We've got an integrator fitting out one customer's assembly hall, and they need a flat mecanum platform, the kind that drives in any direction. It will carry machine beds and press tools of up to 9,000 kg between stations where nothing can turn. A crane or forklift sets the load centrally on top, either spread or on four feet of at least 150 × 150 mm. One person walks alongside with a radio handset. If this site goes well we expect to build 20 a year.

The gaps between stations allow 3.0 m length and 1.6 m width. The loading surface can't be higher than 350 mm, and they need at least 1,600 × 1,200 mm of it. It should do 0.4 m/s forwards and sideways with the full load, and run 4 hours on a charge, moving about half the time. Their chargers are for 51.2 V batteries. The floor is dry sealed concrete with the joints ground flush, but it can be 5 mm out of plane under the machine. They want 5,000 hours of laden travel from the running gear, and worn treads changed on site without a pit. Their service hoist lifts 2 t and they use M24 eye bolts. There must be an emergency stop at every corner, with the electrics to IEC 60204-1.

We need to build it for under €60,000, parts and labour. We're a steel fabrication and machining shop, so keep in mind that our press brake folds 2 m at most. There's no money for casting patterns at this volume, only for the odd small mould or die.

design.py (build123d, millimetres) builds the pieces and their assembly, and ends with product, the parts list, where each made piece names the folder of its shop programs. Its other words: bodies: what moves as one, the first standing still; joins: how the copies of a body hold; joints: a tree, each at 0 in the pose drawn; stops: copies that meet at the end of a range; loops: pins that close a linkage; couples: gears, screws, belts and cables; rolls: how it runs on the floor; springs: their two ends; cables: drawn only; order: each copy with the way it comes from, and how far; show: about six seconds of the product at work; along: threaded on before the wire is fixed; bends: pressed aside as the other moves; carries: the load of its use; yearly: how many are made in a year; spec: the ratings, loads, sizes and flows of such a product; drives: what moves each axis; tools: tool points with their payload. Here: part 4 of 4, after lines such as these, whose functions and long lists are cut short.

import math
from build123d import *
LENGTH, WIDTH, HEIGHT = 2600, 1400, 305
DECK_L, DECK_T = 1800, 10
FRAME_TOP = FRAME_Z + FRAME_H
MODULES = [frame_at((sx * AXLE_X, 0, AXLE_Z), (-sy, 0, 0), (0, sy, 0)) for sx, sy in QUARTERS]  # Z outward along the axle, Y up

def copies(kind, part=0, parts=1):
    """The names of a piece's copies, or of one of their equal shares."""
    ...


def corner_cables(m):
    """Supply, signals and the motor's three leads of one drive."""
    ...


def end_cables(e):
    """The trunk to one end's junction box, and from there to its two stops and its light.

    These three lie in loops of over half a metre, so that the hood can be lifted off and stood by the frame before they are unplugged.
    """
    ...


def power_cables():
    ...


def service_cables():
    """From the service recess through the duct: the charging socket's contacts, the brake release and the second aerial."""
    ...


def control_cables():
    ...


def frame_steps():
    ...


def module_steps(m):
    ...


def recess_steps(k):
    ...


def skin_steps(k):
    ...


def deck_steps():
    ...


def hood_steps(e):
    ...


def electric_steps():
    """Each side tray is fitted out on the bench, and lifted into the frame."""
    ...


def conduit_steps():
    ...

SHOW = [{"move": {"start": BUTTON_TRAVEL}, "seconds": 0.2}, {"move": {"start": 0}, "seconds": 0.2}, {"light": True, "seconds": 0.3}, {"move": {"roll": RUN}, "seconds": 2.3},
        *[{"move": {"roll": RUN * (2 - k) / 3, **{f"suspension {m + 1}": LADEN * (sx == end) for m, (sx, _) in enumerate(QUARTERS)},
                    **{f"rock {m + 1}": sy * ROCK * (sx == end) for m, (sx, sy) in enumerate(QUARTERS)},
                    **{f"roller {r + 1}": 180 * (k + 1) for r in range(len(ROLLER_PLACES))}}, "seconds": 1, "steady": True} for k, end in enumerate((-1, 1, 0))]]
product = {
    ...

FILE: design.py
    # 51.2 V, 140 A rated and 280 A for seconds: two batteries (125 A fuses, 35 mm2), main fuse 160 A, isolator, two contactors in series, distributor (50 mm2, red and black).
    #   Both poles are insulated from the frame, and the charger is not on board. The charging socket feeds the fuse box through a diode, so it is dead when open.
    #   The isolator's fused outlet feeds the precharge unit and, through it, the converter.
    # 51.2 V, 35 A rated and 70 A peak to each servo drive, behind a 60 A fuse (10 mm2, red and black). The chopper, on the fifth fuse, takes the braking energy that the batteries refuse.
    # 24 V, 10 A from the converter, which the key switch starts, to the interface board. Its self-resetting fuses feed controller, safety relay, receiver, screen,
    #   lights, sounder, each drive's logic, and the brakes (4 x 0.8 A) by way of two of the safety relay's contacts in series.
    # Each drive: motor (orange, 4 x 6 mm2), brake (grey) and encoder (green) leads; CAN, two torque-off channels, 24 V, brake supply and brake release from the board (grey).
    # Stops: each has two NC contacts (yellow lead) to its end's junction box; the trunks take both loops to the board, which chains them with the receiver's stop contacts
    #   and the charging socket's contacts (yellow) to the safety relay. It cuts the brakes' supply at once, and half a second later removes torque and drops both contactors.
    #   Its third contact opens at once too, and takes 24 V off the controller's quick-stop input (grey, two cores): the drives ramp down with the brakes, stop category 1 of IEC 60204-1.
    # The blue button resets it: it closes the first contactor and starts the precharge unit, whose ready contact closes the second when the drives' capacitors are full.
    # A dead platform is towed with a hold-to-run 24 V pendant in the release socket, which reaches each brake's coil through a diode of its own, past the drive's output.
    # The controller reads the batteries (blue), the double button and the receiver, which has an aerial on either side, and feeds screen and gauge; the board switches lights and sounder.
    "cables": [*[c for m in range(len(MODULES)) for c in corner_cables(m)], *end_cables(0), *end_cables(1), *power_cables(), *service_cables(), *control_cables()],
    "order": [*frame_steps(), *conduit_steps(), *[step for m in range(len(MODULES)) for step in module_steps(m)], *electric_steps(),
              *recess_steps(0), *recess_steps(1), *skin_steps(0), *skin_steps(1), *hood_steps(0), *hood_steps(1), *deck_steps()],
    "show": SHOW,
    "spec": {"grams": 1200000, "size": [LENGTH, WIDTH, FRAME_TOP + DECK_T], "volts": 51.2, "run_hours": 4, "mates": [[name, "M24"] for name in copies("Lifting socket")]},
}
